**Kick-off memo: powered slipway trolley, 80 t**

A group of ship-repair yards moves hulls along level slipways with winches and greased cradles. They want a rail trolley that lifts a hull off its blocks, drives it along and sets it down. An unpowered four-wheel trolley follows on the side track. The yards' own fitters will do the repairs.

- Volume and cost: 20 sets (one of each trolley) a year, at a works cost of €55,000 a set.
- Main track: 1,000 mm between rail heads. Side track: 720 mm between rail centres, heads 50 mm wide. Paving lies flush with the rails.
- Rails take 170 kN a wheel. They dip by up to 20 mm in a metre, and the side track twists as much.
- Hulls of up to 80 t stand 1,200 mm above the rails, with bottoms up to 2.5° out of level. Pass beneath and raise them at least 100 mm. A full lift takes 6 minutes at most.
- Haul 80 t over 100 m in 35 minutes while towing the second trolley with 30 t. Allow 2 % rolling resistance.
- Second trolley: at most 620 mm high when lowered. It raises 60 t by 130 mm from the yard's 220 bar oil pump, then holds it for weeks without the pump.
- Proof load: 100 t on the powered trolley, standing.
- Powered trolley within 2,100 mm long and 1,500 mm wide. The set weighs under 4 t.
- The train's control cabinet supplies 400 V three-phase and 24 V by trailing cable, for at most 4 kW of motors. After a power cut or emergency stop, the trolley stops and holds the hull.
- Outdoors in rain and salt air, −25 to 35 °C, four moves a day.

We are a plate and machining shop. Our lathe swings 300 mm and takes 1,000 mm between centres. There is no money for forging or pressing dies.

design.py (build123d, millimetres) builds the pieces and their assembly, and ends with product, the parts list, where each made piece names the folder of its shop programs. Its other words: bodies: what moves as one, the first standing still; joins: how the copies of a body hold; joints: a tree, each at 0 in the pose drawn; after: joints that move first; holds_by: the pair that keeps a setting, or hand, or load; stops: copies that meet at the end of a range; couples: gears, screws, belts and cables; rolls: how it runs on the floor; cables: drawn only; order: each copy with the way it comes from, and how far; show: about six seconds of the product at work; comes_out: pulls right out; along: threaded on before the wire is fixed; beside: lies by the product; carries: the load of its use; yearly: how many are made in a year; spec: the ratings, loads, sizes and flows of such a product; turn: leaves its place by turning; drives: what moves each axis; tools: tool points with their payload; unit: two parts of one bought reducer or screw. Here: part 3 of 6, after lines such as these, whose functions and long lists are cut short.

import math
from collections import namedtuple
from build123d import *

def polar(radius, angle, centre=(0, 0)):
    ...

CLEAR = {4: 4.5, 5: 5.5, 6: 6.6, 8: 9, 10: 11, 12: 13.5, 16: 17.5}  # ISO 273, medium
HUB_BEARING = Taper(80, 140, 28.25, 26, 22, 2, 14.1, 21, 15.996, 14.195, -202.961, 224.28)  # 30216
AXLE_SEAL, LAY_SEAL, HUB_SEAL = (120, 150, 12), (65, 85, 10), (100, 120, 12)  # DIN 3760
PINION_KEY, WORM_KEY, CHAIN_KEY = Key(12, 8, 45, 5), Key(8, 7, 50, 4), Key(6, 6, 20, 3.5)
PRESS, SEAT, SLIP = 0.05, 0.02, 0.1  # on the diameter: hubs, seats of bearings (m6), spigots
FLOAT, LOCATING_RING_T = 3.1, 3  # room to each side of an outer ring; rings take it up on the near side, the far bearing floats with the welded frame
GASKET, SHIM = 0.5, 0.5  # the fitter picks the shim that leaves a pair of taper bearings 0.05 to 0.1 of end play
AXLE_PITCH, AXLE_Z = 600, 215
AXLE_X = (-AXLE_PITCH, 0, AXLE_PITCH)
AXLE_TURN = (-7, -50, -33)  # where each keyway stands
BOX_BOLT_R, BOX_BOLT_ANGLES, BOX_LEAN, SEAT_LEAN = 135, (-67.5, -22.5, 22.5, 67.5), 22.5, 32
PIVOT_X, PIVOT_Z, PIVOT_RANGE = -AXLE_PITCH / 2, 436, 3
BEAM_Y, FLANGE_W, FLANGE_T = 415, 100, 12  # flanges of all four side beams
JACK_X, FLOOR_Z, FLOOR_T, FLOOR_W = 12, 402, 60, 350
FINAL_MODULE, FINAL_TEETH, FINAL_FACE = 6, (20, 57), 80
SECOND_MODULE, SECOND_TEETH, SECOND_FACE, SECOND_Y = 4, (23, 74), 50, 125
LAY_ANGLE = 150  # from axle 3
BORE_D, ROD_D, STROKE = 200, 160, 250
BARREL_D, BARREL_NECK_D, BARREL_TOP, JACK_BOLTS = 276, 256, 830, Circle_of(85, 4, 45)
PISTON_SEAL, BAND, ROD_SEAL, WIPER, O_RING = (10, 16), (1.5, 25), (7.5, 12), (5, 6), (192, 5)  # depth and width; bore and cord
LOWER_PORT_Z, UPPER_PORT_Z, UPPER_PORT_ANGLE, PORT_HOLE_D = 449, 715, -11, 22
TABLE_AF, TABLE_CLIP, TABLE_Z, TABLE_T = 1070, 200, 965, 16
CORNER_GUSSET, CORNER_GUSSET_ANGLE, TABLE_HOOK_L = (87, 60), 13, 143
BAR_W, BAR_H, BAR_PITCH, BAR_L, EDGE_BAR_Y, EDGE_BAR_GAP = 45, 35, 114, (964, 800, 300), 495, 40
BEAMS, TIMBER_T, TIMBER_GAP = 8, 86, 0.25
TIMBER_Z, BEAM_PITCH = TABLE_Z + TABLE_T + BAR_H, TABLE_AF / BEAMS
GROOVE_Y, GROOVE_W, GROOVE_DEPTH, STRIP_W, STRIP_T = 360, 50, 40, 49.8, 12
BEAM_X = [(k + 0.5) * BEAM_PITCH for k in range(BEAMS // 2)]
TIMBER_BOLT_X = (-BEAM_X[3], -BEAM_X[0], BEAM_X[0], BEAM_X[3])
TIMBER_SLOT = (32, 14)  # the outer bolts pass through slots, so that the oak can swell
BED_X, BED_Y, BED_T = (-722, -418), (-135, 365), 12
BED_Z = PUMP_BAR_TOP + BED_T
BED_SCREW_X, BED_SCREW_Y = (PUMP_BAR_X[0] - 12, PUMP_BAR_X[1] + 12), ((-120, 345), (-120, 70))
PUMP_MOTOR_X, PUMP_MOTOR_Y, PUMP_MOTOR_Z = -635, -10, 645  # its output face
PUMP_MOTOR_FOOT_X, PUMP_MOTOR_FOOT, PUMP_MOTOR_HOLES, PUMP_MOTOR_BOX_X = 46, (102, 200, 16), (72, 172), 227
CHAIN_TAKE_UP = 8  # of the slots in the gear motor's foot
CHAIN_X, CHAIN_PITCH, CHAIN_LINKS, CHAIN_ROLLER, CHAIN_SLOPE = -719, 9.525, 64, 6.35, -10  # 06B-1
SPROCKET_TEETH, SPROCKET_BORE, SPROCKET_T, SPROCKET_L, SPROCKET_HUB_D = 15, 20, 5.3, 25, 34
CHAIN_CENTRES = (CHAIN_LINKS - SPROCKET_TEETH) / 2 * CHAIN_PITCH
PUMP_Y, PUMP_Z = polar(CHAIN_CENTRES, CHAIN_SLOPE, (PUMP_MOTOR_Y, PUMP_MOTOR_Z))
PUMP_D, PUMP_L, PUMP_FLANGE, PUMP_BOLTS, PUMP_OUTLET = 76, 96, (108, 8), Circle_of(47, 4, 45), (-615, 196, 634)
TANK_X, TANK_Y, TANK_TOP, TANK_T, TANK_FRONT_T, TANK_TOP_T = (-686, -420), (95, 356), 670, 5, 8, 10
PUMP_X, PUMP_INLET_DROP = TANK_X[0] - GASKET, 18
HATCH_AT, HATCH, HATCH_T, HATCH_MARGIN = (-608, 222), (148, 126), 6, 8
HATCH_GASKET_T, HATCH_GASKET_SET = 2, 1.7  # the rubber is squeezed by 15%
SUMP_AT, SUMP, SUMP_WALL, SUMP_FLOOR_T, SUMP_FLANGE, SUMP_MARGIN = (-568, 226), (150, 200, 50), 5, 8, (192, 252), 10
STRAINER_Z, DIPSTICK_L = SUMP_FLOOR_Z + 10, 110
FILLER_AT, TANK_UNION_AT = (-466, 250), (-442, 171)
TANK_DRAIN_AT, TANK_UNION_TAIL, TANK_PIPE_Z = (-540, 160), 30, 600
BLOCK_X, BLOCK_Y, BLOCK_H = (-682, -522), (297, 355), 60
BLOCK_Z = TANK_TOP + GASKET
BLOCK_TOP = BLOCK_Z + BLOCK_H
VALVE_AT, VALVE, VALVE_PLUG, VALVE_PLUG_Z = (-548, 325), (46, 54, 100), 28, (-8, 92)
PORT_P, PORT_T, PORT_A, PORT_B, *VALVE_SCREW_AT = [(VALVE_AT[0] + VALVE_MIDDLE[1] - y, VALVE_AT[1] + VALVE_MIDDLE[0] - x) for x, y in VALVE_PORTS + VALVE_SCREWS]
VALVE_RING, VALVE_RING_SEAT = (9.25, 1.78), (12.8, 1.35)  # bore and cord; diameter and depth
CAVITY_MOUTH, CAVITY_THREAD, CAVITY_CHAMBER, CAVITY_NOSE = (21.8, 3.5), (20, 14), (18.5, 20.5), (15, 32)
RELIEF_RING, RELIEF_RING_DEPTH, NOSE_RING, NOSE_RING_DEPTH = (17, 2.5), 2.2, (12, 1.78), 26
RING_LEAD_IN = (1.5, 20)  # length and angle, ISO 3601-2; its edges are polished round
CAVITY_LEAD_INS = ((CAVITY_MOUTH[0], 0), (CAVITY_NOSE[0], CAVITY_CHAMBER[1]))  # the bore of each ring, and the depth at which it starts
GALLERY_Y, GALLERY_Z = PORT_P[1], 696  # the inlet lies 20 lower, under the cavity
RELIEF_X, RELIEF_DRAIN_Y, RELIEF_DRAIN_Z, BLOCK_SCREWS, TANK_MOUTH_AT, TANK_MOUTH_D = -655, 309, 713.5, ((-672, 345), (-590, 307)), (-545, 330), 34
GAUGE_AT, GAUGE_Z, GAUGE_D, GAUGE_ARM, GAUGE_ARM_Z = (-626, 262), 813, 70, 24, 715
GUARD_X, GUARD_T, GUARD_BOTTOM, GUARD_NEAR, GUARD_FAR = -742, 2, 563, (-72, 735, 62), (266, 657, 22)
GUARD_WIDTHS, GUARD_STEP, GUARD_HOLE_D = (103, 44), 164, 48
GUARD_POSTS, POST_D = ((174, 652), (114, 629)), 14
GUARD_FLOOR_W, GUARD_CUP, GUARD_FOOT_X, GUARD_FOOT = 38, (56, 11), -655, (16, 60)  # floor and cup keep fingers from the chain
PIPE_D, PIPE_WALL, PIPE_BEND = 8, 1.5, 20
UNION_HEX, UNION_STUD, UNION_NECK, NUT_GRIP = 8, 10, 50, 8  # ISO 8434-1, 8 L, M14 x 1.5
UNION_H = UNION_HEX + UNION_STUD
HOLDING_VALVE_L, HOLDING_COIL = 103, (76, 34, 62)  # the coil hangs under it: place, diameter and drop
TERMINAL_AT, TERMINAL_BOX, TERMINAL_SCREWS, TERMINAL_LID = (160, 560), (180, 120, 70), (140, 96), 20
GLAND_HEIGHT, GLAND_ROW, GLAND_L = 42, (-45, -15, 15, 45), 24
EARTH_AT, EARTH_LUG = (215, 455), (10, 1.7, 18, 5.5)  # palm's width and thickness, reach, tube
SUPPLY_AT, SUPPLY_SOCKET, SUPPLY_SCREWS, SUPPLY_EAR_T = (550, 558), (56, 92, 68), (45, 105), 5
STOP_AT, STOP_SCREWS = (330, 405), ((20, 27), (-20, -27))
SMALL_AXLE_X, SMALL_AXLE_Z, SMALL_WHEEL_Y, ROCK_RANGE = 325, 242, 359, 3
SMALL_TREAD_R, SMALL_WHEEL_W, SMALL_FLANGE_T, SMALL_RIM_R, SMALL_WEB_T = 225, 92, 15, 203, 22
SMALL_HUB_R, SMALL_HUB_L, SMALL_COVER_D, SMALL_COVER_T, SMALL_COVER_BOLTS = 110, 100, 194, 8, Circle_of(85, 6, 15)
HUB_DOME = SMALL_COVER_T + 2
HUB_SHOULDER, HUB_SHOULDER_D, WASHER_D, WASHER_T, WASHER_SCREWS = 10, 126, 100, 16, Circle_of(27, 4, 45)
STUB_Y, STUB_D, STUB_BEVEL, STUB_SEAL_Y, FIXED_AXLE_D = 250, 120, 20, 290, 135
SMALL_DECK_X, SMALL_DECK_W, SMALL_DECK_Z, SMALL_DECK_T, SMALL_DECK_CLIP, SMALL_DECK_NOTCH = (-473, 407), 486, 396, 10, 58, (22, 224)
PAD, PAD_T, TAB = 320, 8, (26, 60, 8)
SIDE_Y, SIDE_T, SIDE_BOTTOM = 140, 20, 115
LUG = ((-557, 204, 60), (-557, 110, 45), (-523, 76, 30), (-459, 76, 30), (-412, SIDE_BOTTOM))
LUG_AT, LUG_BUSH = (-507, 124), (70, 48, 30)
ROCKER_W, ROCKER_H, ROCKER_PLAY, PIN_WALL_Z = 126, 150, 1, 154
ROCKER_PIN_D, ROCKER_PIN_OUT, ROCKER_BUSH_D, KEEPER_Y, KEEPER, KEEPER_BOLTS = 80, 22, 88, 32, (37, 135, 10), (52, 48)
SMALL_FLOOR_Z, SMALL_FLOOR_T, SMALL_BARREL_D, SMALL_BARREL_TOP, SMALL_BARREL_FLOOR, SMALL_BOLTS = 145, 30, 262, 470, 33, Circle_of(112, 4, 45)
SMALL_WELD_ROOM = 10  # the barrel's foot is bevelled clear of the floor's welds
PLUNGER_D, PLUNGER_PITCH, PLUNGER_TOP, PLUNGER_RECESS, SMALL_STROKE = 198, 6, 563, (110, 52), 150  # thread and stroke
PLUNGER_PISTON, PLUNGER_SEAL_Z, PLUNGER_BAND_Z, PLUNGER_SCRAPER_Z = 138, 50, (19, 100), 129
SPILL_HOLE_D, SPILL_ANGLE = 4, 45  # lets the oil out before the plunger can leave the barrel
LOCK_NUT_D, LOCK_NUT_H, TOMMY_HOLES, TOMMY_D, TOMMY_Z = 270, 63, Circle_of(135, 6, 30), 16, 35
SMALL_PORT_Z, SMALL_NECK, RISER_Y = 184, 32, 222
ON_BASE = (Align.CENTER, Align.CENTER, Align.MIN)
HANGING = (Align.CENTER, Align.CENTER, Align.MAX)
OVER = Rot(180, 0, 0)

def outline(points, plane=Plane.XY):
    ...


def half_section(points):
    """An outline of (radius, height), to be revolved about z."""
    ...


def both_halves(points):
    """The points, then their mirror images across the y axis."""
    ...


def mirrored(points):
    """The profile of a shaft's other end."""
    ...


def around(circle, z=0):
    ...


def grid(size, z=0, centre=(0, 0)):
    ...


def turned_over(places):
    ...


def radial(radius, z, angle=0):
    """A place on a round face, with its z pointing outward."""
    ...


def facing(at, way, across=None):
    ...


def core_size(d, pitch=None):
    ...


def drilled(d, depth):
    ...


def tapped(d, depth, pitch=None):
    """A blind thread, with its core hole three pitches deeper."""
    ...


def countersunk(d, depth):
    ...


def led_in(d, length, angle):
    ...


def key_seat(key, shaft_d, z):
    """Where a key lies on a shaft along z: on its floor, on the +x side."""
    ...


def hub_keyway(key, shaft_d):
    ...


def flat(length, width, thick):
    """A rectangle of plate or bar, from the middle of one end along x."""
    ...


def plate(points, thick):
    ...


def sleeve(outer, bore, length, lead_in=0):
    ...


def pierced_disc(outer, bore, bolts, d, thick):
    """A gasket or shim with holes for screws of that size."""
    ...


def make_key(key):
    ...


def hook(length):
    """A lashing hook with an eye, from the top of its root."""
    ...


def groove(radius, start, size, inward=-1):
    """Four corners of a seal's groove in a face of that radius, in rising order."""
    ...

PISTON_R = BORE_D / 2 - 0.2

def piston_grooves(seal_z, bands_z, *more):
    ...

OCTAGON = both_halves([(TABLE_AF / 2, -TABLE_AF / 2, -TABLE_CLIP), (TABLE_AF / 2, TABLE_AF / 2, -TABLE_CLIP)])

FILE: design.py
def make_corner_gusset():
    w, h = CORNER_GUSSET
    return plate([(0, 0), (0, -h), (12, -h), (w, -12), (w, 0)], FLANGE_T)


def make_table_hook():
    return hook(TABLE_HOOK_L)


def make_long_bar():
    return flat(BAR_L[0], BAR_W, BAR_H)


def make_side_bar():
    return flat(BAR_L[1], BAR_W, BAR_H)


def make_edge_bar():
    return flat(BAR_L[2], BAR_W, BAR_H)


def timber(k):
    """The k-th beam from the middle, with its grain along y."""
    with BuildPart() as beam:
        with BuildSketch():
            Rectangle(BEAM_PITCH - TIMBER_GAP, TABLE_AF)
            add(Pos(-BEAM_X[k], 0) * outline(OCTAGON), mode=Mode.INTERSECT)
        extrude(amount=TIMBER_T)
        with Locations((0, -GROOVE_Y, TIMBER_T), (0, GROOVE_Y, TIMBER_T)):
            Box(BEAM_PITCH, GROOVE_W, GROOVE_DEPTH, align=HANGING, mode=Mode.SUBTRACT)
            if k == 0:
                drilled(13, TIMBER_T)
        if BEAM_X[k] == TIMBER_BOLT_X[-1]:
            with BuildSketch():
                with Locations((0, -GROOVE_Y), (0, GROOVE_Y)):
                    SlotOverall(*TIMBER_SLOT)
            extrude(amount=TIMBER_T, mode=Mode.SUBTRACT)
    return beam.part


def make_middle_beam():
    return timber(0)


def make_plain_beam():
    return timber(1)


def make_shoulder_beam():
    return timber(2)


def make_end_beam():
    return timber(3)


def make_timber_strip():
    """+y is outward; its ends follow the table's clipped corners."""
    half = TABLE_AF - TABLE_CLIP - GROOVE_Y
    with BuildPart() as strip:
        extrude(outline(both_halves([(half + STRIP_W / 2 - 4, -STRIP_W / 2), (half + STRIP_W / 2 - 4, 4 - STRIP_W / 2), (half - STRIP_W / 2, STRIP_W / 2)])), amount=STRIP_T)
        with Locations(*[(x, 0, STRIP_T) for x in TIMBER_BOLT_X]):
            countersunk(12, STRIP_T)
    return strip.part


# ---------------------------------------------------------------- Pump unit

def rim_bolts(size, margin):
    return [(i * (size[0] / 2 - margin), j * (size[1] / 2 - margin)) for i in (-1, 0, 1) for j in (-1, 0, 1) if i or j]


HATCH_BOLTS, SUMP_BOLTS = rim_bolts(HATCH, HATCH_MARGIN), rim_bolts(SUMP_FLANGE, SUMP_MARGIN)
BED_SCREWS = [(x, y) for x, row in zip(BED_SCREW_X, BED_SCREW_Y) for y in row]
PUMP_MOTOR_BOLTS = grid(PUMP_MOTOR_HOLES, 0, (PUMP_MOTOR_X + PUMP_MOTOR_FOOT_X, PUMP_MOTOR_Y))
TANK_WALL_H = TANK_TOP - TANK_TOP_T - BED_Z
BLOCK_HOLES = ((9, [(RELIEF_X, RELIEF_DRAIN_Y)]), (TANK_MOUTH_D, [TANK_MOUTH_AT]))
GUARD_FOOT_AT = (GUARD_FOOT_X, GUARD_NEAR[0] + GUARD_T + GUARD_FOOT[0] / 2)


def from_corner(xs, ys, points, z=0):
    """Places on a plate whose origin is the corner where xs and ys start."""
    return [Pos(x - xs[0], y - ys[0], z) for x, y in points]


def corner_box(xs, ys, thick):
    Box(xs[1] - xs[0], ys[1] - ys[0], thick, align=Align.MIN)


def sump_outline(inset):
    with BuildSketch() as sketch:
        RectangleRounded(SUMP[0] - 2 * inset, SUMP[1] - 2 * inset, 2 * SUMP_WALL - inset)
    return sketch.sketch


def make_pump_bed():
    """It is also the tank's floor, and opens into the sump."""
    sump, = from_corner(BED_X, BED_Y, [SUMP_AT])
    with BuildPart() as bed:
        corner_box(BED_X, BED_Y, BED_T)
        extrude(sump * sump_outline(SUMP_WALL), amount=BED_T, mode=Mode.SUBTRACT)
        with Locations(*[sump * Pos(*at, BED_T) for at in SUMP_BOLTS]):
            drilled(6, BED_T)
        with Locations(*from_corner(BED_X, BED_Y, BED_SCREWS, BED_T)):
            countersunk(8, BED_T)
        with Locations(*[Pos(-BED_X[0], -BED_Y[0], BED_T) * place for place in PUMP_MOTOR_BOLTS]):
            drilled(CLEAR[10], BED_T)
        with Locations(*from_corner(BED_X, BED_Y, [GUARD_FOOT_AT], BED_T)):
            drilled(CLEAR[8], BED_T)
    return bed.part


def sump_frame(thick):
    with BuildPart() as frame:
        with BuildSketch():
            RectangleRounded(*SUMP_FLANGE, 5)
            add(sump_outline(SUMP_WALL), mode=Mode.SUBTRACT)
            with Locations(*SUMP_BOLTS):
                Circle(CLEAR[6] / 2, mode=Mode.SUBTRACT)
        extrude(amount=thick)
    return frame.part


def make_sump_flange():
    return sump_frame(HATCH_T)


def make_sump_gasket():
    return sump_frame(HATCH_GASKET_T)


def make_sump_wall():
    with BuildPart() as wall:
        extrude(sump_outline(0) - sump_outline(SUMP_WALL), amount=SUMP[2])
    return wall.part


def make_sump_floor():
    """It stands out all round, for the weld."""
    with BuildPart() as floor:
        extrude(sump_outline(-4), amount=SUMP_FLOOR_T)
        with Locations((TANK_DRAIN_AT[0] - SUMP_AT[0], TANK_DRAIN_AT[1] - SUMP_AT[1], SUMP_FLOOR_T)):
            drilled(16, SUMP_FLOOR_T)
    return floor.part


def make_tank_front():
    heights = (BED_Z, BED_Z + TANK_WALL_H)
    with BuildPart() as wall:
        corner_box(TANK_Y, heights, TANK_FRONT_T)
        with Locations(*from_corner(TANK_Y, heights, [(PUMP_Y, PUMP_Z)], TANK_FRONT_T)):
            drilled(PUMP_D + 1, TANK_FRONT_T)
            with Locations(*around(PUMP_BOLTS)):
                drilled(6, TANK_FRONT_T)
    return wall.part


def make_tank_back():
    return flat(TANK_Y[1] - TANK_Y[0], TANK_WALL_H, TANK_T)


def make_tank_side():
    return flat(TANK_X[1] - TANK_X[0] - TANK_FRONT_T - TANK_T, TANK_WALL_H, TANK_T)


def make_tank_top():
    at = lambda *points: from_corner(TANK_X, TANK_Y, points, TANK_TOP_T)
    with BuildPart() as top:
        corner_box(TANK_X, TANK_Y, TANK_TOP_T)
        with BuildSketch(Plane(at(HATCH_AT)[0])):
            RectangleRounded(HATCH[0] - 4 * HATCH_MARGIN, HATCH[1] - 4 * HATCH_MARGIN, 8)
        extrude(amount=-TANK_TOP_T, mode=Mode.SUBTRACT)
        for d, points in ((6, [(HATCH_AT[0] + x, HATCH_AT[1] + y) for x, y in HATCH_BOLTS]), (8, BLOCK_SCREWS), *BLOCK_HOLES, (20, [FILLER_AT]), (14, [TANK_UNION_AT])):
            with Locations(*at(*points)):
                drilled(d, TANK_TOP_T)
    return top.part


def hatch_plate(thick, union_hole):
    with BuildPart() as hatch:
        with BuildSketch():
            RectangleRounded(*HATCH, 5)
            with Locations(*HATCH_BOLTS):
                Circle(CLEAR[6] / 2, mode=Mode.SUBTRACT)
            with Locations((PUMP_OUTLET[0] - HATCH_AT[0], PUMP_OUTLET[1] - HATCH_AT[1])):
                Circle(union_hole / 2, mode=Mode.SUBTRACT)
        extrude(amount=thick)
    return hatch.part


def make_tank_hatch():
    return hatch_plate(HATCH_T, 19)


def make_hatch_gasket():
    """It hugs the neck of the pump's union."""
    return hatch_plate(HATCH_GASKET_T, 17.4)


def make_pump_gasket():
    return pierced_disc(PUMP_FLANGE[0], PUMP_D + 1, PUMP_BOLTS, 6, GASKET)


def make_block_gasket():
    with BuildPart() as gasket:
        corner_box(BLOCK_X, BLOCK_Y, GASKET)
        for d, points in ((CLEAR[8], BLOCK_SCREWS), *BLOCK_HOLES):
            with Locations(*from_corner(BLOCK_X, BLOCK_Y, points, GASKET)):
                drilled(d, GASKET)
    return gasket.part


BLOCK_ORIGIN = Pos(BLOCK_X[0], BLOCK_Y[0], BLOCK_Z)
BLOCK_INLET = facing((BLOCK_X[0], GALLERY_Y, GALLERY_Z), (-1, 0, 0))
BLOCK_OUTLET_B = facing((PORT_B[0], BLOCK_Y[0], UPPER_PORT_Z), (0, -1, 0))
BLOCK_OUTLET_A = facing((*PORT_A, BLOCK_Z), (0, 0, -1))
BLOCK_PLUG = facing((RELIEF_X, BLOCK_Y[0], RELIEF_DRAIN_Z), (0, -1, 0))
RELIEF = Pos(RELIEF_X, GALLERY_Y, BLOCK_TOP)


def make_valve_block():
    """The pressure gallery runs along x under relief valve and test point to the valve's port P."""
    on_top, local = lambda *points: from_corner(BLOCK_X, BLOCK_Y, points, BLOCK_H), BLOCK_ORIGIN.inverse()
    with BuildPart() as block:
        corner_box(BLOCK_X, BLOCK_Y, BLOCK_H)
        with Locations(*[local * port for port in (BLOCK_INLET, BLOCK_OUTLET_A, BLOCK_OUTLET_B)]):
            tapped(14, 13, 1.5)
        with Locations(local * BLOCK_INLET):
            drilled(10, round(PORT_P[0] - BLOCK_X[0]) + 3)
        with Locations(local * RELIEF):
            for step in (CAVITY_MOUTH, CAVITY_THREAD, CAVITY_CHAMBER, CAVITY_NOSE):
                drilled(*step)
            for d, depth in CAVITY_LEAD_INS:
                with Locations((0, 0, -depth)):
                    led_in(d, *RING_LEAD_IN)
        with Locations(local * BLOCK_PLUG):
            drilled(10, 10)
            drilled(core_size(10, 1), 12)
            drilled(6, round(GALLERY_Y - BLOCK_Y[0]) - 4)
        with Locations(*turned_over(from_corner(BLOCK_X, BLOCK_Y, [(RELIEF_X, RELIEF_DRAIN_Y)]))):
            drilled(6, RELIEF_DRAIN_Z - BLOCK_Z)
        with Locations(*on_top((GAUGE_AT[0], GALLERY_Y))):
            tapped(10, 9, 1)
            drilled(4, BLOCK_TOP - GALLERY_Z)
        with Locations(local * facing((GAUGE_AT[0], BLOCK_Y[0], GAUGE_ARM_Z), (0, -1, 0))):
            drilled(4, round(GALLERY_Y - BLOCK_Y[0]))
        for port, depth in ((PORT_P, BLOCK_TOP - GALLERY_Z), (PORT_B, BLOCK_TOP - UPPER_PORT_Z), (PORT_A, BLOCK_H), (PORT_T, BLOCK_H)):
            with Locations(*on_top(port)):
                drilled(6, depth)
        with Locations(*on_top(*BLOCK_SCREWS)):
            drilled(CLEAR[8], BLOCK_H)
        with Locations(*on_top(*VALVE_SCREW_AT)):
            tapped(5, 12)
    return block.part


GAUGE_REACH = BLOCK_Y[0] - GAUGE_AT[1]


def make_gauge_arm():
    """From the block, along x; it leads the oil to the gauge."""
    with BuildPart() as arm:
        Box(GAUGE_REACH + GAUGE_ARM / 2, GAUGE_ARM, GAUGE_ARM, align=(Align.MIN, Align.CENTER, Align.CENTER))
        with Locations((GAUGE_REACH, 0, GAUGE_ARM / 2)):
            tapped(12, 9.5, 1.5)
        with Locations(facing((0, 0, 0), (-1, 0, 0))):
            drilled(4, GAUGE_REACH)
    return arm.part


def make_gauge_gusset():
    return plate([(0, 0), (0, -22), (8, -22), (GAUGE_REACH + 6, -6), (GAUGE_REACH + 6, 0)], HATCH_T)


GUARD_SLOPE = math.degrees(math.atan2(GUARD_NEAR[1] - GUARD_FAR[1], GUARD_FAR[0] - GUARD_NEAR[0]))


def guard_outline(inset=0):
    """In (y, z), from its near lower corner."""
    (y0, z0, r0), (y1, z1, r1), tilt = GUARD_NEAR, GUARD_FAR, math.radians(GUARD_SLOPE)
    drop, run = inset / math.cos(tilt), inset * math.tan(tilt)
    return outline([(inset, 0), (y1 - y0 - inset, 0), (y1 - y0 - inset, z1 - GUARD_BOTTOM - drop + run, r1 - inset), (inset, z0 - GUARD_BOTTOM - drop - run, r0 - inset)])

def make_guard_face():
    origin = ((GUARD_NEAR[0],), (GUARD_BOTTOM,))
    with BuildPart() as face:
        extrude(guard_outline(), amount=GUARD_T)
        with Locations(*from_corner(*origin, [(PUMP_Y, PUMP_Z)], GUARD_T)):
            drilled(GUARD_HOLE_D, GUARD_T)
        with Locations(*from_corner(*origin, GUARD_POSTS, GUARD_T)):
            drilled(CLEAR[5], GUARD_T)
    return face.part


def make_guard_band():
    """Wide over the gear motor's shaft, narrow before the tank."""
    wide, narrow = GUARD_WIDTHS
    with BuildPart() as band:
        extrude(guard_outline() - guard_outline(GUARD_T), amount=wide)
        with Locations(Pos(*polar(GUARD_STEP, -GUARD_SLOPE, (0, GUARD_NEAR[1] - GUARD_BOTTOM)), narrow) * Rot(0, 0, -GUARD_SLOPE)):
            Box(300, 400, wide, align=(Align.MIN, Align.CENTER, Align.MIN), mode=Mode.SUBTRACT)
    return band.part


def make_guard_floor():
    return flat(GUARD_FAR[0] - GUARD_NEAR[0] - 2 * GUARD_T, GUARD_FLOOR_W, GUARD_T)


def make_guard_cup():
    d, depth = GUARD_CUP
    with BuildPart() as cup:
        revolve(half_section([(0, -depth), (d / 2, -depth, -1), (d / 2, 0), (GUARD_HOLE_D / 2, 0), (GUARD_HOLE_D / 2, 3 - depth), (0, 3 - depth)]), Axis.Z)
    return cup.part


def make_guard_foot():
    """From its sole, with z downward."""
    side, height = GUARD_FOOT
    with BuildPart() as foot:
        Box(side, side, height, align=HANGING)
        tapped(8, 16)
    return foot.part


def make_guard_post():
    with BuildPart() as post:
        Cylinder(POST_D / 2, TANK_X[0] - GUARD_X - GUARD_T, align=HANGING)
        tapped(5, 12)
    return post.part


# Gear motor and pump are drawn along z, with y upward.
CHAIN_SHAFT_END = CHAIN_X - 6


def make_pump_motor():
    """From its output face: gear housing on a foot, flange, finned motor, cowl and terminal box."""
    height, (length, width, thick) = PUMP_MOTOR_Z - BED_Z, PUMP_MOTOR_FOOT
    housing = lambda k, z: outline(both_halves([(72 * k, thick - height + 4), (72 * k, 20 * k), (62 * k, 52 * k), (36 * k, 74 * k)]), Plane.XY.offset(z))
    with BuildPart() as motor:
        loft([housing(0.86, 0), housing(1, 14), housing(1, 110)], ruled=True)
        with Locations((0, -height, PUMP_MOTOR_FOOT_X)):
            Box(width, thick, length, align=(Align.CENTER, Align.MIN, Align.CENTER))
            Box(116, thick + 8, length - 20, align=(Align.CENTER, Align.MIN, Align.CENTER))
        revolve(half_section([(0, 110), (66, 110), (66, 124), (75, 124, 3), (75, 146, 3), (69, 146), (69, 160), (57, 160), (57, 315), (70, 315), (70, 340, 14), (0, 340)]), Axis.Z)
        with BuildSketch(Plane.XY.offset(160)):
            with PolarLocations(61, 32):
                Rectangle(13, 3.5)
        extrude(amount=155)
        with Locations((0, 50, PUMP_MOTOR_BOX_X)):
            Box(56, 40, 50, align=(Align.CENTER, Align.MIN, Align.CENTER))
        revolve(half_section([(0, 0), (12.55, 0), (12.55, 19.7), (40.3, 19.7), (40.3, 40.3), (12.55, 40.3), (12.55, 70.3), (0, 70.3)]), Axis.Z, mode=Mode.SUBTRACT)
        with BuildSketch(Plane(facing((0, thick - height, PUMP_MOTOR_FOOT_X), (0, 1, 0), (0, 0, 1)))):
            with Locations(*grid(PUMP_MOTOR_HOLES)):
                SlotCenterToCenter(CHAIN_TAKE_UP, CLEAR[10], rotation=90)
        extrude(amount=-thick, mode=Mode.SUBTRACT)
    return motor.part


def chain_shaft(face_x, inner):
    """The keyed end that takes a sprocket, and what runs in the unit behind it."""
    end = CHAIN_SHAFT_END - face_x
    with BuildPart() as shaft:
        revolve(half_section([(0, end), (SPROCKET_BORE / 2, end, -1), (SPROCKET_BORE / 2, CHAIN_X + SPROCKET_L - SPROCKET_T / 2 - face_x), (12.5, CHAIN_X + SPROCKET_L - SPROCKET_T / 2 - face_x), *inner]), Axis.Z)
        with Locations(key_seat(CHAIN_KEY, SPROCKET_BORE, CHAIN_X - face_x + 10)):
            add(make_key(CHAIN_KEY))
    return shaft.part


def make_pump_motor_shaft():
    return chain_shaft(PUMP_MOTOR_X, [(12.5, 20), (40, 20), (40, 40), (12.5, 40), (12.5, 70), (0, 70)])


PUMP_PORT = (PUMP_OUTLET[1] - PUMP_Y, PUMP_OUTLET[2] - PUMP_Z, PUMP_OUTLET[0] - PUMP_X)
PUMP_INLET = Pos(0, -PUMP_INLET_DROP, PUMP_L)


def make_pump():
    """From the back of its flange; it lies in the tank."""
    flange, thick = PUMP_FLANGE
    with BuildPart() as pump:
        revolve(half_section([(12.55, -thick), (flange / 2, -thick, -1), (flange / 2, 0), (PUMP_D / 2, 0), (PUMP_D / 2, PUMP_L, -3), (0, PUMP_L), (0, 55.3), (12.55, 55.3), (12.55, 40.3), (22.3, 40.3), (22.3, 19.7), (12.55, 19.7)]), Axis.Z)
        with Locations(*around(PUMP_BOLTS)):
            drilled(CLEAR[6], thick)
        with Locations(facing(PUMP_PORT, (0, 1, 0))):
            Cylinder(11, 12, align=ON_BASE, mode=Mode.SUBTRACT)
            drilled(14, 16)
        with Locations(PUMP_INLET):
            drilled(20, 25)
    return pump.part


def make_suction_pipe():
    """From the pump's inlet, with y upward: a banjo, and a strainer that ends just over the sump's floor."""
    drop = round(PUMP_Z - PUMP_INLET_DROP - STRAINER_Z)
    with BuildPart() as banjo:
        revolve(half_section([(0, -12), (10, -12, -1), (10, 0), (14, 0), (14, 18), (0, 18)]), Axis.Z)
        hexagon(22, 18, 6)
        with Locations(facing((0, -drop, 9), (0, -1, 0))):
            Cylinder(7, drop, align=HANGING)
            Cylinder(8.5, 16, align=HANGING)
            drilled(10, drop)
        with Locations(Pos(0, 0, -12) * OVER):
            drilled(12, 28)
    return banjo.part


def make_pump_shaft():
    return chain_shaft(PUMP_X, [(12.5, 20), (22, 20), (22, 40), (12.5, 40), (12.5, 55), (0, 55)])


SPROCKET_R = CHAIN_PITCH / 2 / math.sin(math.pi / SPROCKET_TEETH)
SPROCKET_SCREW = radial(SPROCKET_HUB_D / 2, SPROCKET_L / 2, 90)


def make_sprocket():
    """The teeth's width is centred on z = 0; a gap and the keyway point along +x."""
    seat, tip = 0.505 * CHAIN_ROLLER, SPROCKET_R + 0.2 * CHAIN_PITCH
    with BuildPart() as sprocket:
        revolve(half_section([(SPROCKET_BORE / 2, -SPROCKET_T / 2), (tip, -SPROCKET_T / 2, -1), (tip, SPROCKET_T / 2, -1), (SPROCKET_HUB_D / 2, SPROCKET_T / 2),
                              (SPROCKET_HUB_D / 2, SPROCKET_L - SPROCKET_T / 2), (SPROCKET_BORE / 2, SPROCKET_L - SPROCKET_T / 2)]), Axis.Z)
        with BuildSketch():
            with PolarLocations(SPROCKET_R, SPROCKET_TEETH):
                Circle(seat)
                Polygon((-0.39 * seat, -0.92 * seat), (seat, -1.51 * seat), (seat, 1.51 * seat), (-0.39 * seat, 0.92 * seat), align=None)
        extrude(amount=SPROCKET_T / 2, both=True, mode=Mode.SUBTRACT)
        hub_keyway(CHAIN_KEY, SPROCKET_BORE)
        with Locations(SPROCKET_SCREW):
            drilled(6, SPROCKET_HUB_D / 2)
    return sprocket.part


def chain_pins():
    """Clockwise from the top of the first sprocket."""
    run, step, half = CHAIN_CENTRES / CHAIN_PITCH, 360 / SPROCKET_TEETH, CHAIN_LINKS // 2
    upper = [(k * CHAIN_PITCH, SPROCKET_R) if k < run else polar(SPROCKET_R, 90 - (k - run) * step, (CHAIN_CENTRES, 0)) for k in range(half)]
    return upper + [(CHAIN_CENTRES - x, -y) for x, y in upper]


def make_chain():
    pins = chain_pins()
    links = [Pos((p[0] + q[0]) / 2, (p[1] + q[1]) / 2) * Rot(0, 0, math.degrees(math.atan2(q[1] - p[1], q[0] - p[0]))) for p, q in zip(pins, pins[1:] + pins[:1])]
    with BuildPart() as chain:
        for row, z, thick in ((links[::2], 2.86, 1.3), (links[::2], -4.16, 1.3), (links[1::2], 4.3, 1.05), (links[1::2], -5.35, 1.05)):
            with BuildSketch(Plane.XY.offset(z)):
                with Locations(*row):
                    SlotCenterToCenter(CHAIN_PITCH, 8.26)
            extrude(amount=thick)
        with Locations(*pins):
            Cylinder(CHAIN_ROLLER / 2, 9.6)
    return chain.part


def hexagon(across, z, height):
    with BuildSketch(Plane.XY.offset(z)) as sketch:
        RegularPolygon(across / 2, 6, major_radius=False)
    extrude(sketch.sketch, amount=height)


def make_union(neck=0):
    """A straight stud coupling with a taper thread, from the port's face."""
    with BuildPart() as union:
        revolve(half_section([(0, -12), (7, -12, -1), (7, neck + UNION_H, -1), (0, neck + UNION_H)]), Axis.Z)
        if neck:
            with Locations((0, 0, 1)):
                Cylinder(9, neck - 1, align=ON_BASE)
        hexagon(17, neck, UNION_HEX)
        Cylinder(PIPE_D / 2 - PIPE_WALL, 200, mode=Mode.SUBTRACT)
    return union.part


def make_tank_union():
    """Its thread runs on under the tank's top, for a second pipe."""
    with BuildPart() as union:
        add(make_union())
        revolve(half_section([(PIPE_D / 2 - PIPE_WALL, -TANK_UNION_TAIL), (7, -TANK_UNION_TAIL, -1), (7, 0), (PIPE_D / 2 - PIPE_WALL, 0)]), Axis.Z)
    return union.part


def make_union_nut():
    """From the pipe's end, with its cutting ring."""
    with BuildPart() as nut:
        hexagon(17, -NUT_GRIP, 15)
        Cylinder(PIPE_D / 2, 30, mode=Mode.SUBTRACT)
        drilled(14, NUT_GRIP)
    return nut.part


HOLDING_PLUG = Pos(HOLDING_COIL[2] - 7 - VALVE_PLUG / 2, 4 - HOLDING_COIL[1] / 2 - VALVE_PLUG, HOLDING_COIL[0])


def make_holding_valve():
    """From the barrel's port; +x is downward."""
    z, d, drop = HOLDING_COIL
    with BuildPart() as valve:
        revolve(half_section([(0, -12), (7, -12, -1), (7, 1), (10, 1), (10, z), (7, z), (7, HOLDING_VALVE_L, -1), (0, HOLDING_VALVE_L)]), Axis.Z)
        hexagon(24, HOLDING_VALVE_L - UNION_STUD - 30, 30)
        with Locations(radial(0, z)):
            Cylinder(9, drop + 8, align=ON_BASE)
            with Locations((0, 0, drop)):
                Cylinder(d / 2, 42, align=HANGING)
                with Locations((0, -d / 2 - VALVE_PLUG / 2 + 4, -7)):
                    Box(VALVE_PLUG, VALVE_PLUG, VALVE_PLUG, align=HANGING)
        Cylinder(PIPE_D / 2 - PIPE_WALL, 2 * HOLDING_VALVE_L, mode=Mode.SUBTRACT)
    return valve.part


def jack_port_point(radius, z, angle=0):
    return (*polar(radius, 180 + angle, (JACK_X, 0)), z)


PRESSURE_PIPE = [(*PUMP_OUTLET[:2], PUMP_OUTLET[2] + UNION_NECK + UNION_H), (*PUMP_OUTLET[:2], 738), (-800, GALLERY_Y, GALLERY_Z), (BLOCK_X[0] - UNION_H, GALLERY_Y, GALLERY_Z)]
LOWERING_PIPE = [(PORT_B[0], BLOCK_Y[0] - UNION_H, UPPER_PORT_Z), (PORT_B[0], 188, UPPER_PORT_Z), jack_port_point(277, UPPER_PORT_Z, UPPER_PORT_ANGLE),
                 jack_port_point(BARREL_D / 2 + UNION_NECK + UNION_H, UPPER_PORT_Z, UPPER_PORT_ANGLE)]
LIFTING_PIPE = [(*TANK_UNION_AT, TANK_TOP + UNION_H), (*TANK_UNION_AT, 733), (-365, TANK_UNION_AT[1], 733), (-300, 0, LOWER_PORT_Z), jack_port_point(BARREL_D / 2 + HOLDING_VALVE_L, LOWER_PORT_Z)]
TANK_PIPE = [(*PORT_A, BLOCK_Z - UNION_H), (*PORT_A, TANK_PIPE_Z), (*TANK_UNION_AT, TANK_PIPE_Z), (*TANK_UNION_AT, TANK_TOP - TANK_UNION_TAIL)]
RISER_PIPE = [(0, SMALL_BARREL_D / 2 + SMALL_NECK + UNION_H, SMALL_PORT_Z), (0, RISER_Y, SMALL_PORT_Z), (0, RISER_Y, SMALL_DECK_Z - UNION_STUD)]


def pipe(points):
    """From its first point."""
    points = [Vector(p) - Vector(points[0]) for p in points]
    with BuildPart() as piece:
        with BuildLine() as path:
            FilletPolyline(*points, radius=PIPE_BEND)
        with BuildSketch(Plane(origin=points[0], z_dir=points[1])):
            Circle(PIPE_D / 2)
            Circle(PIPE_D / 2 - PIPE_WALL, mode=Mode.SUBTRACT)
        sweep(path=path.line)
    return piece.part


def make_pressure_pipe():
    return pipe(PRESSURE_PIPE)


def make_lowering_pipe():
    return pipe(LOWERING_PIPE)


def make_lifting_pipe():
    return pipe(LIFTING_PIPE)


def make_tank_pipe():
    return pipe(TANK_PIPE)


def make_riser_pipe():
    return pipe(RISER_PIPE)


def make_relief_valve():
    """A cartridge; one ring seals its nose in the cavity, the other its neck."""
    nose, neck, mouth = CAVITY_NOSE[0] / 2 - 0.03, RELIEF_RING[0] / 2 + 0.3, CAVITY_MOUTH[1]
    with BuildPart() as valve:
        revolve(half_section([(0, -30), (nose, -30, -0.5), *groove(nose, -NOSE_RING_DEPTH - 1.2, (nose - NOSE_RING[0] / 2 - 0.05, 2.4)), (nose, -12), (10, -12), (10, -mouth), (neck, -mouth), (neck, 0),
                              (15, 0), (15, 84), (11, 84), (11, 100), (6, 100), (6, 121, -2), (0, 121)]), Axis.Z)
        hexagon(27, 84, 12)
        hexagon(17, 100, 7)
    return valve.part


def make_test_point():
    with BuildPart() as point:
        revolve(half_section([(0, -8), (5, -8, -0.6), (5, 0), (7, 0), (7, 22), (10, 22), (10, 36, 3), (0, 36)]), Axis.Z)
        hexagon(17, 0, 8)
    return point.part


def make_lift_valve():
    """From the middle of its foot: sandwich plate, spool with two coils and their DIN 43650 plugs, and the stem of the hand override."""
    w, d, h = VALVE
    with BuildPart() as valve:
        Box(w, d, h, align=ON_BASE)
        chamfer(valve.edges().filter_by(Axis.Z), 1.5)
        revolve(half_section([(0, h), (12, h), (12, h + 8), (7, h + 8), (7, h + 44), (4, h + 46), (4, h + 54, -1), (0, h + 54)]), Axis.Z)
        with Locations((w / 2, 0, 0)):
            Box(5, 24, h - 4, align=(Align.MIN, Align.CENTER, Align.MIN))
        with Locations(*[(w / 2 + 4, 0, z) for z in VALVE_PLUG_Z]):
            Box(VALVE_PLUG, VALVE_PLUG, 30, align=(Align.MIN, Align.CENTER, Align.CENTER))
        with Locations(*[(x - VALVE_AT[0], y - VALVE_AT[1], h) for x, y in VALVE_SCREW_AT]):
            drilled(CLEAR[5], h)
        with Locations(*turned_over([Pos(x - VALVE_AT[0], y - VALVE_AT[1]) for x, y in (PORT_P, PORT_T, PORT_A, PORT_B)])):
            drilled(*VALVE_RING_SEAT)
            drilled(6, 30)
    return valve.part


def make_gauge():
    """From the arm's top; its dial faces +y."""
    centre = GAUGE_Z - GAUGE_ARM_Z - GAUGE_ARM / 2
    with BuildPart() as gauge:
        revolve(half_section([(0, -8), (6, -8, -1), (6, 0), (8, 0), (8, centre - 20), (0, centre - 20)]), Axis.Z)
        hexagon(22, 14, 16)
        hexagon(17, 35, 12)
        with Locations(facing((0, 0, centre), (0, 1, 0))):
            Cylinder(GAUGE_D / 2, 30)
            with Locations((0, 0, 15)):
                drilled(GAUGE_D - 8, 2)
        with Locations(Pos(0, 0, -8) * OVER):
            drilled(3, 40)
    return gauge.part


def make_filler():
    with BuildPart() as filler:
        revolve(half_section([(0, -DIPSTICK_L), (2.5, -DIPSTICK_L), (2.5, -10), (10, -10, -1), (10, 0), (16, 0), (16, 20), (19, 20), (19, 36, 3), (0, 36)]), Axis.Z)
    return filler.part


# ---------------------------------------------------------------- Wiring

TERMINAL_WALL = 4
TERMINAL_GLANDS = [facing((end * TERMINAL_BOX[0] / 2, y, GLAND_HEIGHT), (end, 0, 0)) for end, row in ((1, GLAND_ROW), (-1, [0])) for y in row]
TERMINAL_GLANDS += [facing((x, side * TERMINAL_BOX[1] / 2, GLAND_HEIGHT), (0, side, 0)) for x, side in ((-40, -1), (55, 1))]
TERMINAL_INLET = facing((-30, TERMINAL_BOX[1] / 2, GLAND_HEIGHT + 7), (0, 1, 0))
SUPPLY_OUTLET = facing((0, SUPPLY_SOCKET[1] / 2, TERMINAL_INLET.position.Z - 20), (0, 1, 0))


def make_terminal_box():
    """With its rail of terminals."""
    w, h, d = TERMINAL_BOX
    with BuildPart() as box:
        Box(w, h, d, align=ON_BASE)
        with Locations((0, 0, TERMINAL_WALL)):
            Box(w - 2 * TERMINAL_WALL, h - 2 * TERMINAL_WALL, d, align=ON_BASE, mode=Mode.SUBTRACT)
            Box(116, 35, 7.5, align=ON_BASE)
            with GridLocations(6.6, 0, 16, 1):
                Box(6, 100, 46, align=ON_BASE)
        with Locations(*grid(TERMINAL_SCREWS, TERMINAL_WALL)):
            drilled(CLEAR[6], TERMINAL_WALL)
        with Locations(*TERMINAL_GLANDS):
            drilled(16, TERMINAL_WALL)
        with Locations(TERMINAL_INLET):
            drilled(25, TERMINAL_WALL)
    return box.part


def make_supply_socket():
    """A housing with two ears and a recess with 16 pins; the plug comes along z."""
    w, h, d = SUPPLY_SOCKET
    with BuildPart() as socket:
        Box(w, h, d, align=ON_BASE)
        Box(w, SUPPLY_SCREWS[1] + 12, SUPPLY_EAR_T, align=ON_BASE)
        with Locations(*grid(SUPPLY_SCREWS, SUPPLY_EAR_T)):
            drilled(CLEAR[5], SUPPLY_EAR_T)
        with Locations(SUPPLY_OUTLET):
            drilled(25, 40)
        with Locations((0, 0, d)):
            Box(34, 78, 18, align=HANGING, mode=Mode.SUBTRACT)
        with Locations((0, 0, d - 18)):
            with GridLocations(14, 8, 2, 8):
                Cylinder(1.25, 12, align=ON_BASE)
    return socket.part


def make_terminal_lid():
    w, h, _ = TERMINAL_BOX
    with BuildPart() as lid:
        Box(w, h, TERMINAL_LID, align=ON_BASE)
        chamfer(lid.edges().group_by(Axis.Z)[-1], 2)
        Box(w - 2 * TERMINAL_WALL, h - 2 * TERMINAL_WALL, TERMINAL_LID - TERMINAL_WALL, align=ON_BASE, mode=Mode.SUBTRACT)
    return lid.part


def make_cable_gland(d, across, cable_d):
    with BuildPart() as gland:
        revolve(half_section([(0, -8), (d / 2, -8, -0.6), (d / 2, 0), (across / 2 - 0.5, 0), (across / 2 - 0.5, GLAND_L, 4), (0, GLAND_L)]), Axis.Z)
        hexagon(across, 0, 5)
        hexagon(across, 9, 9)
        Cylinder(cable_d / 2 + 0.05, 80, mode=Mode.SUBTRACT)
    return gland.part


def make_earth_lug():
    """The wire leaves along +x."""
    palm, thick, reach, tube = EARTH_LUG
    with BuildPart() as lug:
        with BuildSketch():
            Circle(palm / 2)
            Rectangle(reach - 7, palm, align=(Align.MIN, Align.CENTER))
            Circle(3.2, mode=Mode.SUBTRACT)
        extrude(amount=thick)
        with Locations(facing((reach, 0, tube / 2), (1, 0, 0))):
            Cylinder(tube / 2, 8, align=HANGING)
            drilled(4, 6.5)
    return lug.part


STOP_ENTRY = facing((0, -34, 13.5), (0, -1, 0))


def make_stop_base():
    with BuildPart() as base:
        with BuildSketch():
            RectangleRounded(68, 68, 5)
        extrude(amount=27)
        with BuildSketch(Plane.XY.offset(2.5)):
            RectangleRounded(63, 63, 2.5)
        extrude(amount=27, mode=Mode.SUBTRACT)
        with Locations(*[(*at, 2.5) for at in STOP_SCREWS]):
            drilled(CLEAR[4], 2.5)
        with Locations(STOP_ENTRY):
            drilled(16, 2.5)
        Box(30, 30, 25, align=ON_BASE)
    return base.part


def make_stop_lid():
    with BuildPart() as lid:
        with BuildSketch(Plane.XY.offset(27)):
            RectangleRounded(68, 68, 5)
        extrude(amount=26)
        fillet(lid.edges().group_by(Axis.Z)[-1], 2)
        with BuildSketch(Plane.XY.offset(27)):
            RectangleRounded(63, 63, 2.5)
        extrude(amount=23.5, mode=Mode.SUBTRACT)
    return lid.part


def make_stop_button():
    with BuildPart() as button:
        revolve(half_section([(0, 53), (14.75, 53), (14.75, 64), (9, 64), (9, 73), (20, 73, 1.5), (20, 92, 9), (0, 92)]), Axis.Z)
    return button.part


# ---------------------------------------------------------------- Small trolley

def make_small_deck():
    (x0, x1), y, (depth, width) = SMALL_DECK_X, SMALL_DECK_W / 2, SMALL_DECK_NOTCH
    with BuildPart() as piece:
        with BuildSketch():
            add(outline([(x, side * y, -SMALL_DECK_CLIP) for x, side in ((x0, -1), (x1, -1), (x1, 1), (x0, 1))]))
            with Locations((x1, 0)):
                Rectangle(2 * depth, width, mode=Mode.SUBTRACT)
            Circle(SMALL_BARREL_D / 2 + 0.5, mode=Mode.SUBTRACT)
            with Locations((0, RISER_Y)):
                Circle(7, mode=Mode.SUBTRACT)
        extrude(amount=SMALL_DECK_T)
    return piece.part


def make_jack_pad():
    with BuildPart() as pad:
        with BuildSketch():
            Rectangle(PAD, PAD)
            Circle(SMALL_BARREL_D / 2 + 0.5, mode=Mode.SUBTRACT)
        extrude(amount=PAD_T)
    return pad.part


def make_jack_tab():
    return flat(*TAB)


WINDOW_H = ROCKER_H / math.cos(math.radians(ROCK_RANGE)) + 2 * (SIDE_Y + SIDE_T) * math.tan(math.radians(ROCK_RANGE)) + 0.1  # it stops the rocking axle


def make_side_plate():
    """In (x, z), with the towing lug."""
    back = SMALL_DECK_X[1] - 2
    with BuildPart() as side:
        with BuildSketch():
            add(outline([(SMALL_DECK_X[0], SMALL_DECK_Z), *LUG, (back, SIDE_BOTTOM, -70), (back, SMALL_DECK_Z)]))
            with Locations((-SMALL_AXLE_X, SMALL_AXLE_Z)):
                Rectangle(ROCKER_W + 2 * ROCKER_PLAY, WINDOW_H, mode=Mode.SUBTRACT)
            for at, d in (((SMALL_AXLE_X, SMALL_AXLE_Z), FIXED_AXLE_D + 0.2), (LUG_AT, LUG_BUSH[0] + 0.2), ((0, SMALL_PORT_Z), PORT_HOLE_D)):
                with Locations(at):
                    Circle(d / 2, mode=Mode.SUBTRACT)
        extrude(amount=SIDE_T)
    return side.part


def make_lug_bush():
    return sleeve(*LUG_BUSH, 2)


KEEPER_HOLES = (2 * KEEPER_BOLTS[0], 2 * KEEPER_BOLTS[1])


def make_pin_wall():
    """In (y, z), from the pin."""
    with BuildPart() as wall:
        extrude(outline(both_halves([(SIDE_Y, PIN_WALL_Z - SMALL_AXLE_Z), (SIDE_Y, SMALL_DECK_Z - SMALL_AXLE_Z)])), amount=SIDE_T)
        with Locations((0, 0, SIDE_T)):
            drilled(ROCKER_PIN_D, SIDE_T)
        with Locations(*grid(KEEPER_HOLES, SIDE_T)):
            drilled(12, SIDE_T)
    return wall.part


def make_jack_wall():
    return flat(SMALL_DECK_Z - SMALL_FLOOR_Z + SMALL_FLOOR_T, 2 * SIDE_Y, SIDE_T)


def make_small_floor():
    with BuildPart() as floor:
        Box(2 * SIDE_Y, 2 * SIDE_Y, SMALL_FLOOR_T, align=ON_BASE)
        with Locations(*around(SMALL_BOLTS, SMALL_FLOOR_T)):
            drilled(CLEAR[12], SMALL_FLOOR_T)
    return floor.part


CONE_Y = HUB_SHOULDER + HUB_BEARING.width  # backs of the inner rings, from the wheel's middle
STUB_END_Y = SMALL_WHEEL_Y + CONE_Y - SHIM


def stub_end(d):
    journal, shoulder = (HUB_BEARING.bore + SEAT) / 2, SMALL_WHEEL_Y - CONE_Y
    return [(d / 2, STUB_SEAL_Y, -2), (HUB_SEAL[0] / 2, STUB_SEAL_Y), (HUB_SEAL[0] / 2, shoulder, -1.5), (journal, shoulder), (journal, STUB_END_Y, -1.5), (0, STUB_END_Y)]


def make_fixed_axle():
    end = stub_end(FIXED_AXLE_D)
    with BuildPart() as axle:
        revolve(half_section([*mirrored(end), *end]), Axis.Z)
        with Locations(*around(WASHER_SCREWS, STUB_END_Y), *turned_over(around(WASHER_SCREWS, -STUB_END_Y))):
            tapped(10, 22)
    return axle.part


def make_stub_axle():
    """The bevel at its root is filled with weld."""
    with BuildPart() as stub:
        revolve(half_section([(0, 0), (STUB_D / 2, 0, -STUB_BEVEL), *[(p[0], p[1] - STUB_Y, *p[2:]) for p in stub_end(STUB_D)]]), Axis.Z)
        with Locations(*around(WASHER_SCREWS, STUB_END_Y - STUB_Y)):
            tapped(10, 22)
    return stub.part


def make_rocker_beam():
    """Along x, with the pin's bore along z."""
    with BuildPart() as beam:
        Box(2 * STUB_Y, ROCKER_H, ROCKER_W)
        Cylinder(ROCKER_BUSH_D / 2, ROCKER_W, mode=Mode.SUBTRACT)
    return beam.part


def make_rocker_bush():
    return sleeve(ROCKER_BUSH_D + PRESS, ROCKER_PIN_D + 0.15, ROCKER_W, 1)


PIN_WALL_X = ROCKER_W / 2 + ROCKER_PLAY  # from the rocking axle
ROCKER_PIN_L = 2 * (PIN_WALL_X + SIDE_T)
ROCKER_NIPPLE = Pos(0, 0, -ROCKER_PIN_L) * OVER


def rocker_pin_section():
    r = (ROCKER_PIN_D - 0.05) / 2
    return half_section([(0, -ROCKER_PIN_L), (r, -ROCKER_PIN_L, -2), *groove(r, -0.6, (r - KEEPER_Y + 0.5, KEEPER[2] + 1.2)), (r, ROCKER_PIN_OUT, -1.5), (0, ROCKER_PIN_OUT)])


def make_rocker_pin():
    """From the outer wall's face, z outward; the keepers stand in its groove, and grease comes out at both sides of its middle."""
    with BuildPart() as pin:
        revolve(rocker_pin_section(), Axis.Z)
        with Locations(ROCKER_NIPPLE):
            drilled(10, 8)
            drilled(core_size(10, 1), ROCKER_PIN_L / 2 + 2)
        with Locations(radial(ROCKER_PIN_D / 2, -ROCKER_PIN_L / 2)):
            drilled(6, ROCKER_PIN_D)
    return pin.part


def make_keeper():
    """From the pin's axis."""
    w, h, t = KEEPER
    with BuildPart() as keeper:
        with BuildSketch():
            with Locations((KEEPER_Y + w / 2, 0)):
                Rectangle(w, h)
            with Locations(*[(KEEPER_BOLTS[0], side * KEEPER_BOLTS[1]) for side in (-1, 1)]):
                Circle(CLEAR[12] / 2, mode=Mode.SUBTRACT)
        extrude(amount=t)
    return keeper.part


def small_wheel_face(stock=0):
    """One face as cast, from the axis to the flange."""
    hub, rim, web = SMALL_HUB_L / 2 + stock, SMALL_WHEEL_W / 2, SMALL_WEB_T / 2
    return [(0, hub), (SMALL_HUB_R, hub), (SMALL_HUB_R + 3, web, 8), (SMALL_RIM_R - 3, web, 8), (SMALL_RIM_R, rim, 3), (SMALL_AXLE_Z, rim, 6)]


def small_wheel_blank(stock=0, rim=()):
    face = small_wheel_face(stock)
    with BuildPart() as wheel:
        revolve(half_section([*face, *rim, *mirrored(face)]), Axis.Z)
    return wheel.part


def make_small_wheel():
    tread, hub, bore = SMALL_WHEEL_W / 2 - SMALL_FLANGE_T, SMALL_HUB_L / 2, (HUB_BEARING.outer - 2 * SEAT) / 2
    with BuildPart() as wheel:
        add(small_wheel_blank(rim=groove(SMALL_AXLE_Z, -tread, (SMALL_AXLE_Z - SMALL_TREAD_R, 2 * tread))[::-1]))
        inside = [(HUB_SHOULDER_D / 2, HUB_SHOULDER), (bore, HUB_SHOULDER), (bore, hub - 1), (bore + 1, hub), (0, hub)]
        revolve(half_section([*[(r, -z) for r, z in reversed(inside)], *inside]), Axis.Z, mode=Mode.SUBTRACT)
        with Locations(*around(SMALL_COVER_BOLTS, hub), *turned_over(around(SMALL_COVER_BOLTS, -hub))):
            tapped(8, 15)
        with Locations(*around(SMALL_COVER_BOLTS, hub)):
            drilled(core_size(8), SMALL_HUB_L)
    return wheel.part


def hub_cover(middle, reach):
    spigot = (HUB_BEARING.outer - SLIP) / 2
    with BuildPart() as cover:
        revolve(half_section([(spigot, -reach, -0.5), (spigot, 0), (SMALL_COVER_D / 2, 0), (SMALL_COVER_D / 2, SMALL_COVER_T, -1.5), *middle]), Axis.Z)
        with Locations(*around(SMALL_COVER_BOLTS, SMALL_COVER_T)):
            drilled(CLEAR[8], SMALL_COVER_T)
    return cover.part


def outer_hub_cover_blank():
    room, floor = WASHER_D / 2 + 6, SMALL_COVER_T - 2
    return hub_cover([(74, SMALL_COVER_T), (72, HUB_DOME), (0, HUB_DOME), (0, floor), (room, floor), (room, -2)], 2)


def make_outer_hub_cover():
    """The hub is greased through the plug in its middle."""
    with BuildPart() as cover:
        add(outer_hub_cover_blank())
        with Locations((0, 0, HUB_DOME)):
            drilled(10, HUB_DOME)
    return cover.part


def make_inner_hub_cover():
    seal, floor, lip = HUB_SEAL[1] / 2, SMALL_COVER_T - HUB_SEAL[2], HUB_SEAL[0] / 2 + 3
    return hub_cover([(seal, SMALL_COVER_T, -1), (seal, floor), (lip, floor), (lip, -7)], 7)


def make_stub_washer():
    with BuildPart() as washer:
        Cylinder(WASHER_D / 2, WASHER_T, align=ON_BASE)
        with Locations(*around(WASHER_SCREWS, WASHER_T)):
            countersunk(10, WASHER_T)
        with Locations((0, 0, WASHER_T)):
            drilled(16, WASHER_T)
    return washer.part


def make_stub_shim():
    return pierced_disc(HUB_BEARING.bore - 3, 0, WASHER_SCREWS, 10, SHIM)


SMALL_PORT = radial(SMALL_BARREL_D / 2, SMALL_PORT_Z - SMALL_FLOOR_Z, 90)
PLUNGER_Z = SMALL_FLOOR_Z + SMALL_BARREL_FLOOR
SPILL_HOLE = radial(SMALL_BARREL_D / 2, SMALL_BARREL_FLOOR + SMALL_STROKE + PLUNGER_SEAL_Z + PISTON_SEAL[1] + SPILL_HOLE_D - 1, SPILL_ANGLE)


def make_small_barrel():
    top = SMALL_BARREL_TOP - SMALL_FLOOR_Z
    with BuildPart() as barrel:
        revolve(half_section([(0, 0), (SMALL_BARREL_D / 2, 0, -SMALL_WELD_ROOM), (SMALL_BARREL_D / 2, top, -2), (BORE_D / 2, top, -2), (BORE_D / 2, SMALL_BARREL_FLOOR), (0, SMALL_BARREL_FLOOR)]), Axis.Z)
        with Locations(*turned_over(around(SMALL_BOLTS))):
            tapped(12, 23)
        with Locations(SMALL_PORT):
            tapped(14, 14.5, 1.5)
            drilled(6, (SMALL_BARREL_D - BORE_D) / 2 + 1)
        with Locations(SPILL_HOLE):
            drilled(SPILL_HOLE_D, (SMALL_BARREL_D - BORE_D) / 2 + 1)
    return barrel.part


PLUNGER_THREAD = (PLUNGER_PISTON + 2.5 * PLUNGER_PITCH, PLUNGER_TOP - PLUNGER_Z)


def make_plunger():
    (start, top), (recess, depth), r = PLUNGER_THREAD, PLUNGER_RECESS, PLUNGER_D / 2
    with BuildPart() as plunger:
        revolve(half_section([(0, 0), (r - 10, 0, -1), (r - 10, 16), (PISTON_R, 16, -1), *piston_grooves(PLUNGER_SEAL_Z, PLUNGER_BAND_Z, (PLUNGER_SCRAPER_Z, WIPER)), (PISTON_R, PLUNGER_PISTON),
                              (r - 5, PLUNGER_PISTON), (r - 5, start), (r, start), (r, top, -4), (recess / 2, top, -3), (recess / 2, top - depth), (0, top - depth)]), Axis.Z)
    return plunger.part


def make_lock_nut():
    with BuildPart() as nut:
        revolve(half_section([(PLUNGER_D / 2, 0), (LOCK_NUT_D / 2, 0, -2), (LOCK_NUT_D / 2, LOCK_NUT_H, -3), (PLUNGER_D / 2, LOCK_NUT_H)]), Axis.Z)
        with Locations(*[radial(TOMMY_HOLES.radius, TOMMY_Z, TOMMY_HOLES.start + 360 * k / TOMMY_HOLES.count) for k in range(TOMMY_HOLES.count)]):
            drilled(TOMMY_D, 22)
    return nut.part


def make_shut_off_valve():
    """From the deck's top: bulkhead elbow, valve with its spindle, and the nipple for the pump's hose toward +y."""
    rise = 30
    with BuildPart() as valve:
        revolve(half_section([(0, -SMALL_DECK_T - UNION_STUD), (7, -SMALL_DECK_T - UNION_STUD, -1), (7, 0), (9, 0), (9, rise + 9, 6), (0, rise + 9)]), Axis.Z)
        hexagon(19, 0, 9)
        with Locations(facing((0, 0, rise), (0, 1, 0))):
            Cylinder(7, 92, align=ON_BASE)
            with Locations((0, 0, 24)):
                Cylinder(11, 14, align=ON_BASE)
            with Locations((0, 0, 62)):
                Box(24, 24, 30)
        with Locations((0, 62, rise)):
            Cylinder(6, 30, align=ON_BASE)
            with Locations((0, 0, 28)):
                Cylinder(11, 10, align=ON_BASE)
        with Locations((0, 0, rise)):
            drilled(5, rise + SMALL_DECK_T + UNION_STUD)
        with Locations(facing((0, 92, rise), (0, 1, 0))):
            drilled(5, 92)
    return valve.part


# ---------------------------------------------------------------- Where the copies stand; the near side comes first

def upright(y, x=0, z=0):
    """For a plate drawn in (x, z), with its inner face at y on the near side."""
    return facing((x, -y, z), (0, -1, 0), (1, 0, 0))


def across(x, y=0, z=0):
    """For a piece drawn in (y, z), with its own z along the rails."""
    return facing((x, y, z), (1, 0, 0), (0, 1, 0))


def outward(x, y, z):
    """For a plate that stands out from the near web, with its rear face at x."""
    return facing((x, -y, z), (-1, 0, 0), (0, -1, 0))


def both_sides(thick, *places):
    """Plates on the near side, then the same plates turned over on the far side."""
    flip = lambda v: Vector(v.X, -v.Y, v.Z)
    return [*places, *[facing(flip(p.origin + p.z_dir * thick), -flip(p.z_dir), flip(p.x_dir)) for p in map(Plane, places)]]


def on_edges(y, *edges):
    """Flats that run from the first (x, z) of an edge toward the second and lie to the left of it, on both sides."""
    return [facing((p[0], side * y, p[1]), (p[1] - q[1], 0, q[0] - p[0]), (q[0] - p[0], 0, q[1] - p[1])) for side in (-1, 1) for p, q in edges]


def shaft_at(x, z, turn, y=0, side=-1):
    """Across the track, with its own z toward that side and its own x turned up from the rails."""
    c, s = polar(1, turn)
    return facing((x, y, z), (0, side, 0), (c, 0, s))


def shaft_ends(x, z, turn):
    return [shaft_at(x, z, turn, side=side) for side in (-1, 1)]


def on(hosts, *places):
    return [host * place for host in hosts for place in places]


def out(hosts, z):
    return on(hosts, Pos(0, 0, z))


def about_jack(angles, radius, z, thick):
    """Plates that stand radially round the jack."""
    return [Pos(JACK_X, 0, z) * Rot(0, 0, angle) * facing((radius, thick / 2, 0), (0, -1, 0), (1, 0, 0)) for angle in angles]


def meshing(turn, teeth, other_teeth, toward):
    """How the other gear stands, which lies in the direction toward."""
    return toward + 180 - (180 - teeth * (toward - turn)) / other_teeth


def pipe_ends(points):
    return [facing(points[0], Vector(points[1]) - Vector(points[0])), facing(points[-1], Vector(points[-2]) - Vector(points[-1]))]


def locating_rings(hosts, y, bearing):
    return on(hosts, Pos(0, 0, y - FLOAT), Pos(0, 0, y + bearing.width + FLOAT - LOCATING_RING_T))


def pivot_side(point, end):
    return PIVOT_X + end * point[0], point[1]

LAY_TURN = meshing(AXLE_TURN[2], FINAL_TEETH[1], FINAL_TEETH[0], LAY_ANGLE)
OUTPUT_TURN = meshing(LAY_TURN, SECOND_TEETH[1], SECOND_TEETH[0], 90)

AXLES = [shaft_at(x, AXLE_Z, turn) for x, turn in zip(AXLE_X, AXLE_TURN)]
HUBS = [end for x, turn in zip(AXLE_X, AXLE_TURN) for end in shaft_ends(x, AXLE_Z, turn)]
BOXES = [end for x, lean in zip(AXLE_X, (-BOX_LEAN, BOX_LEAN, BOX_LEAN)) for end in shaft_ends(x, AXLE_Z, 90 + lean)]
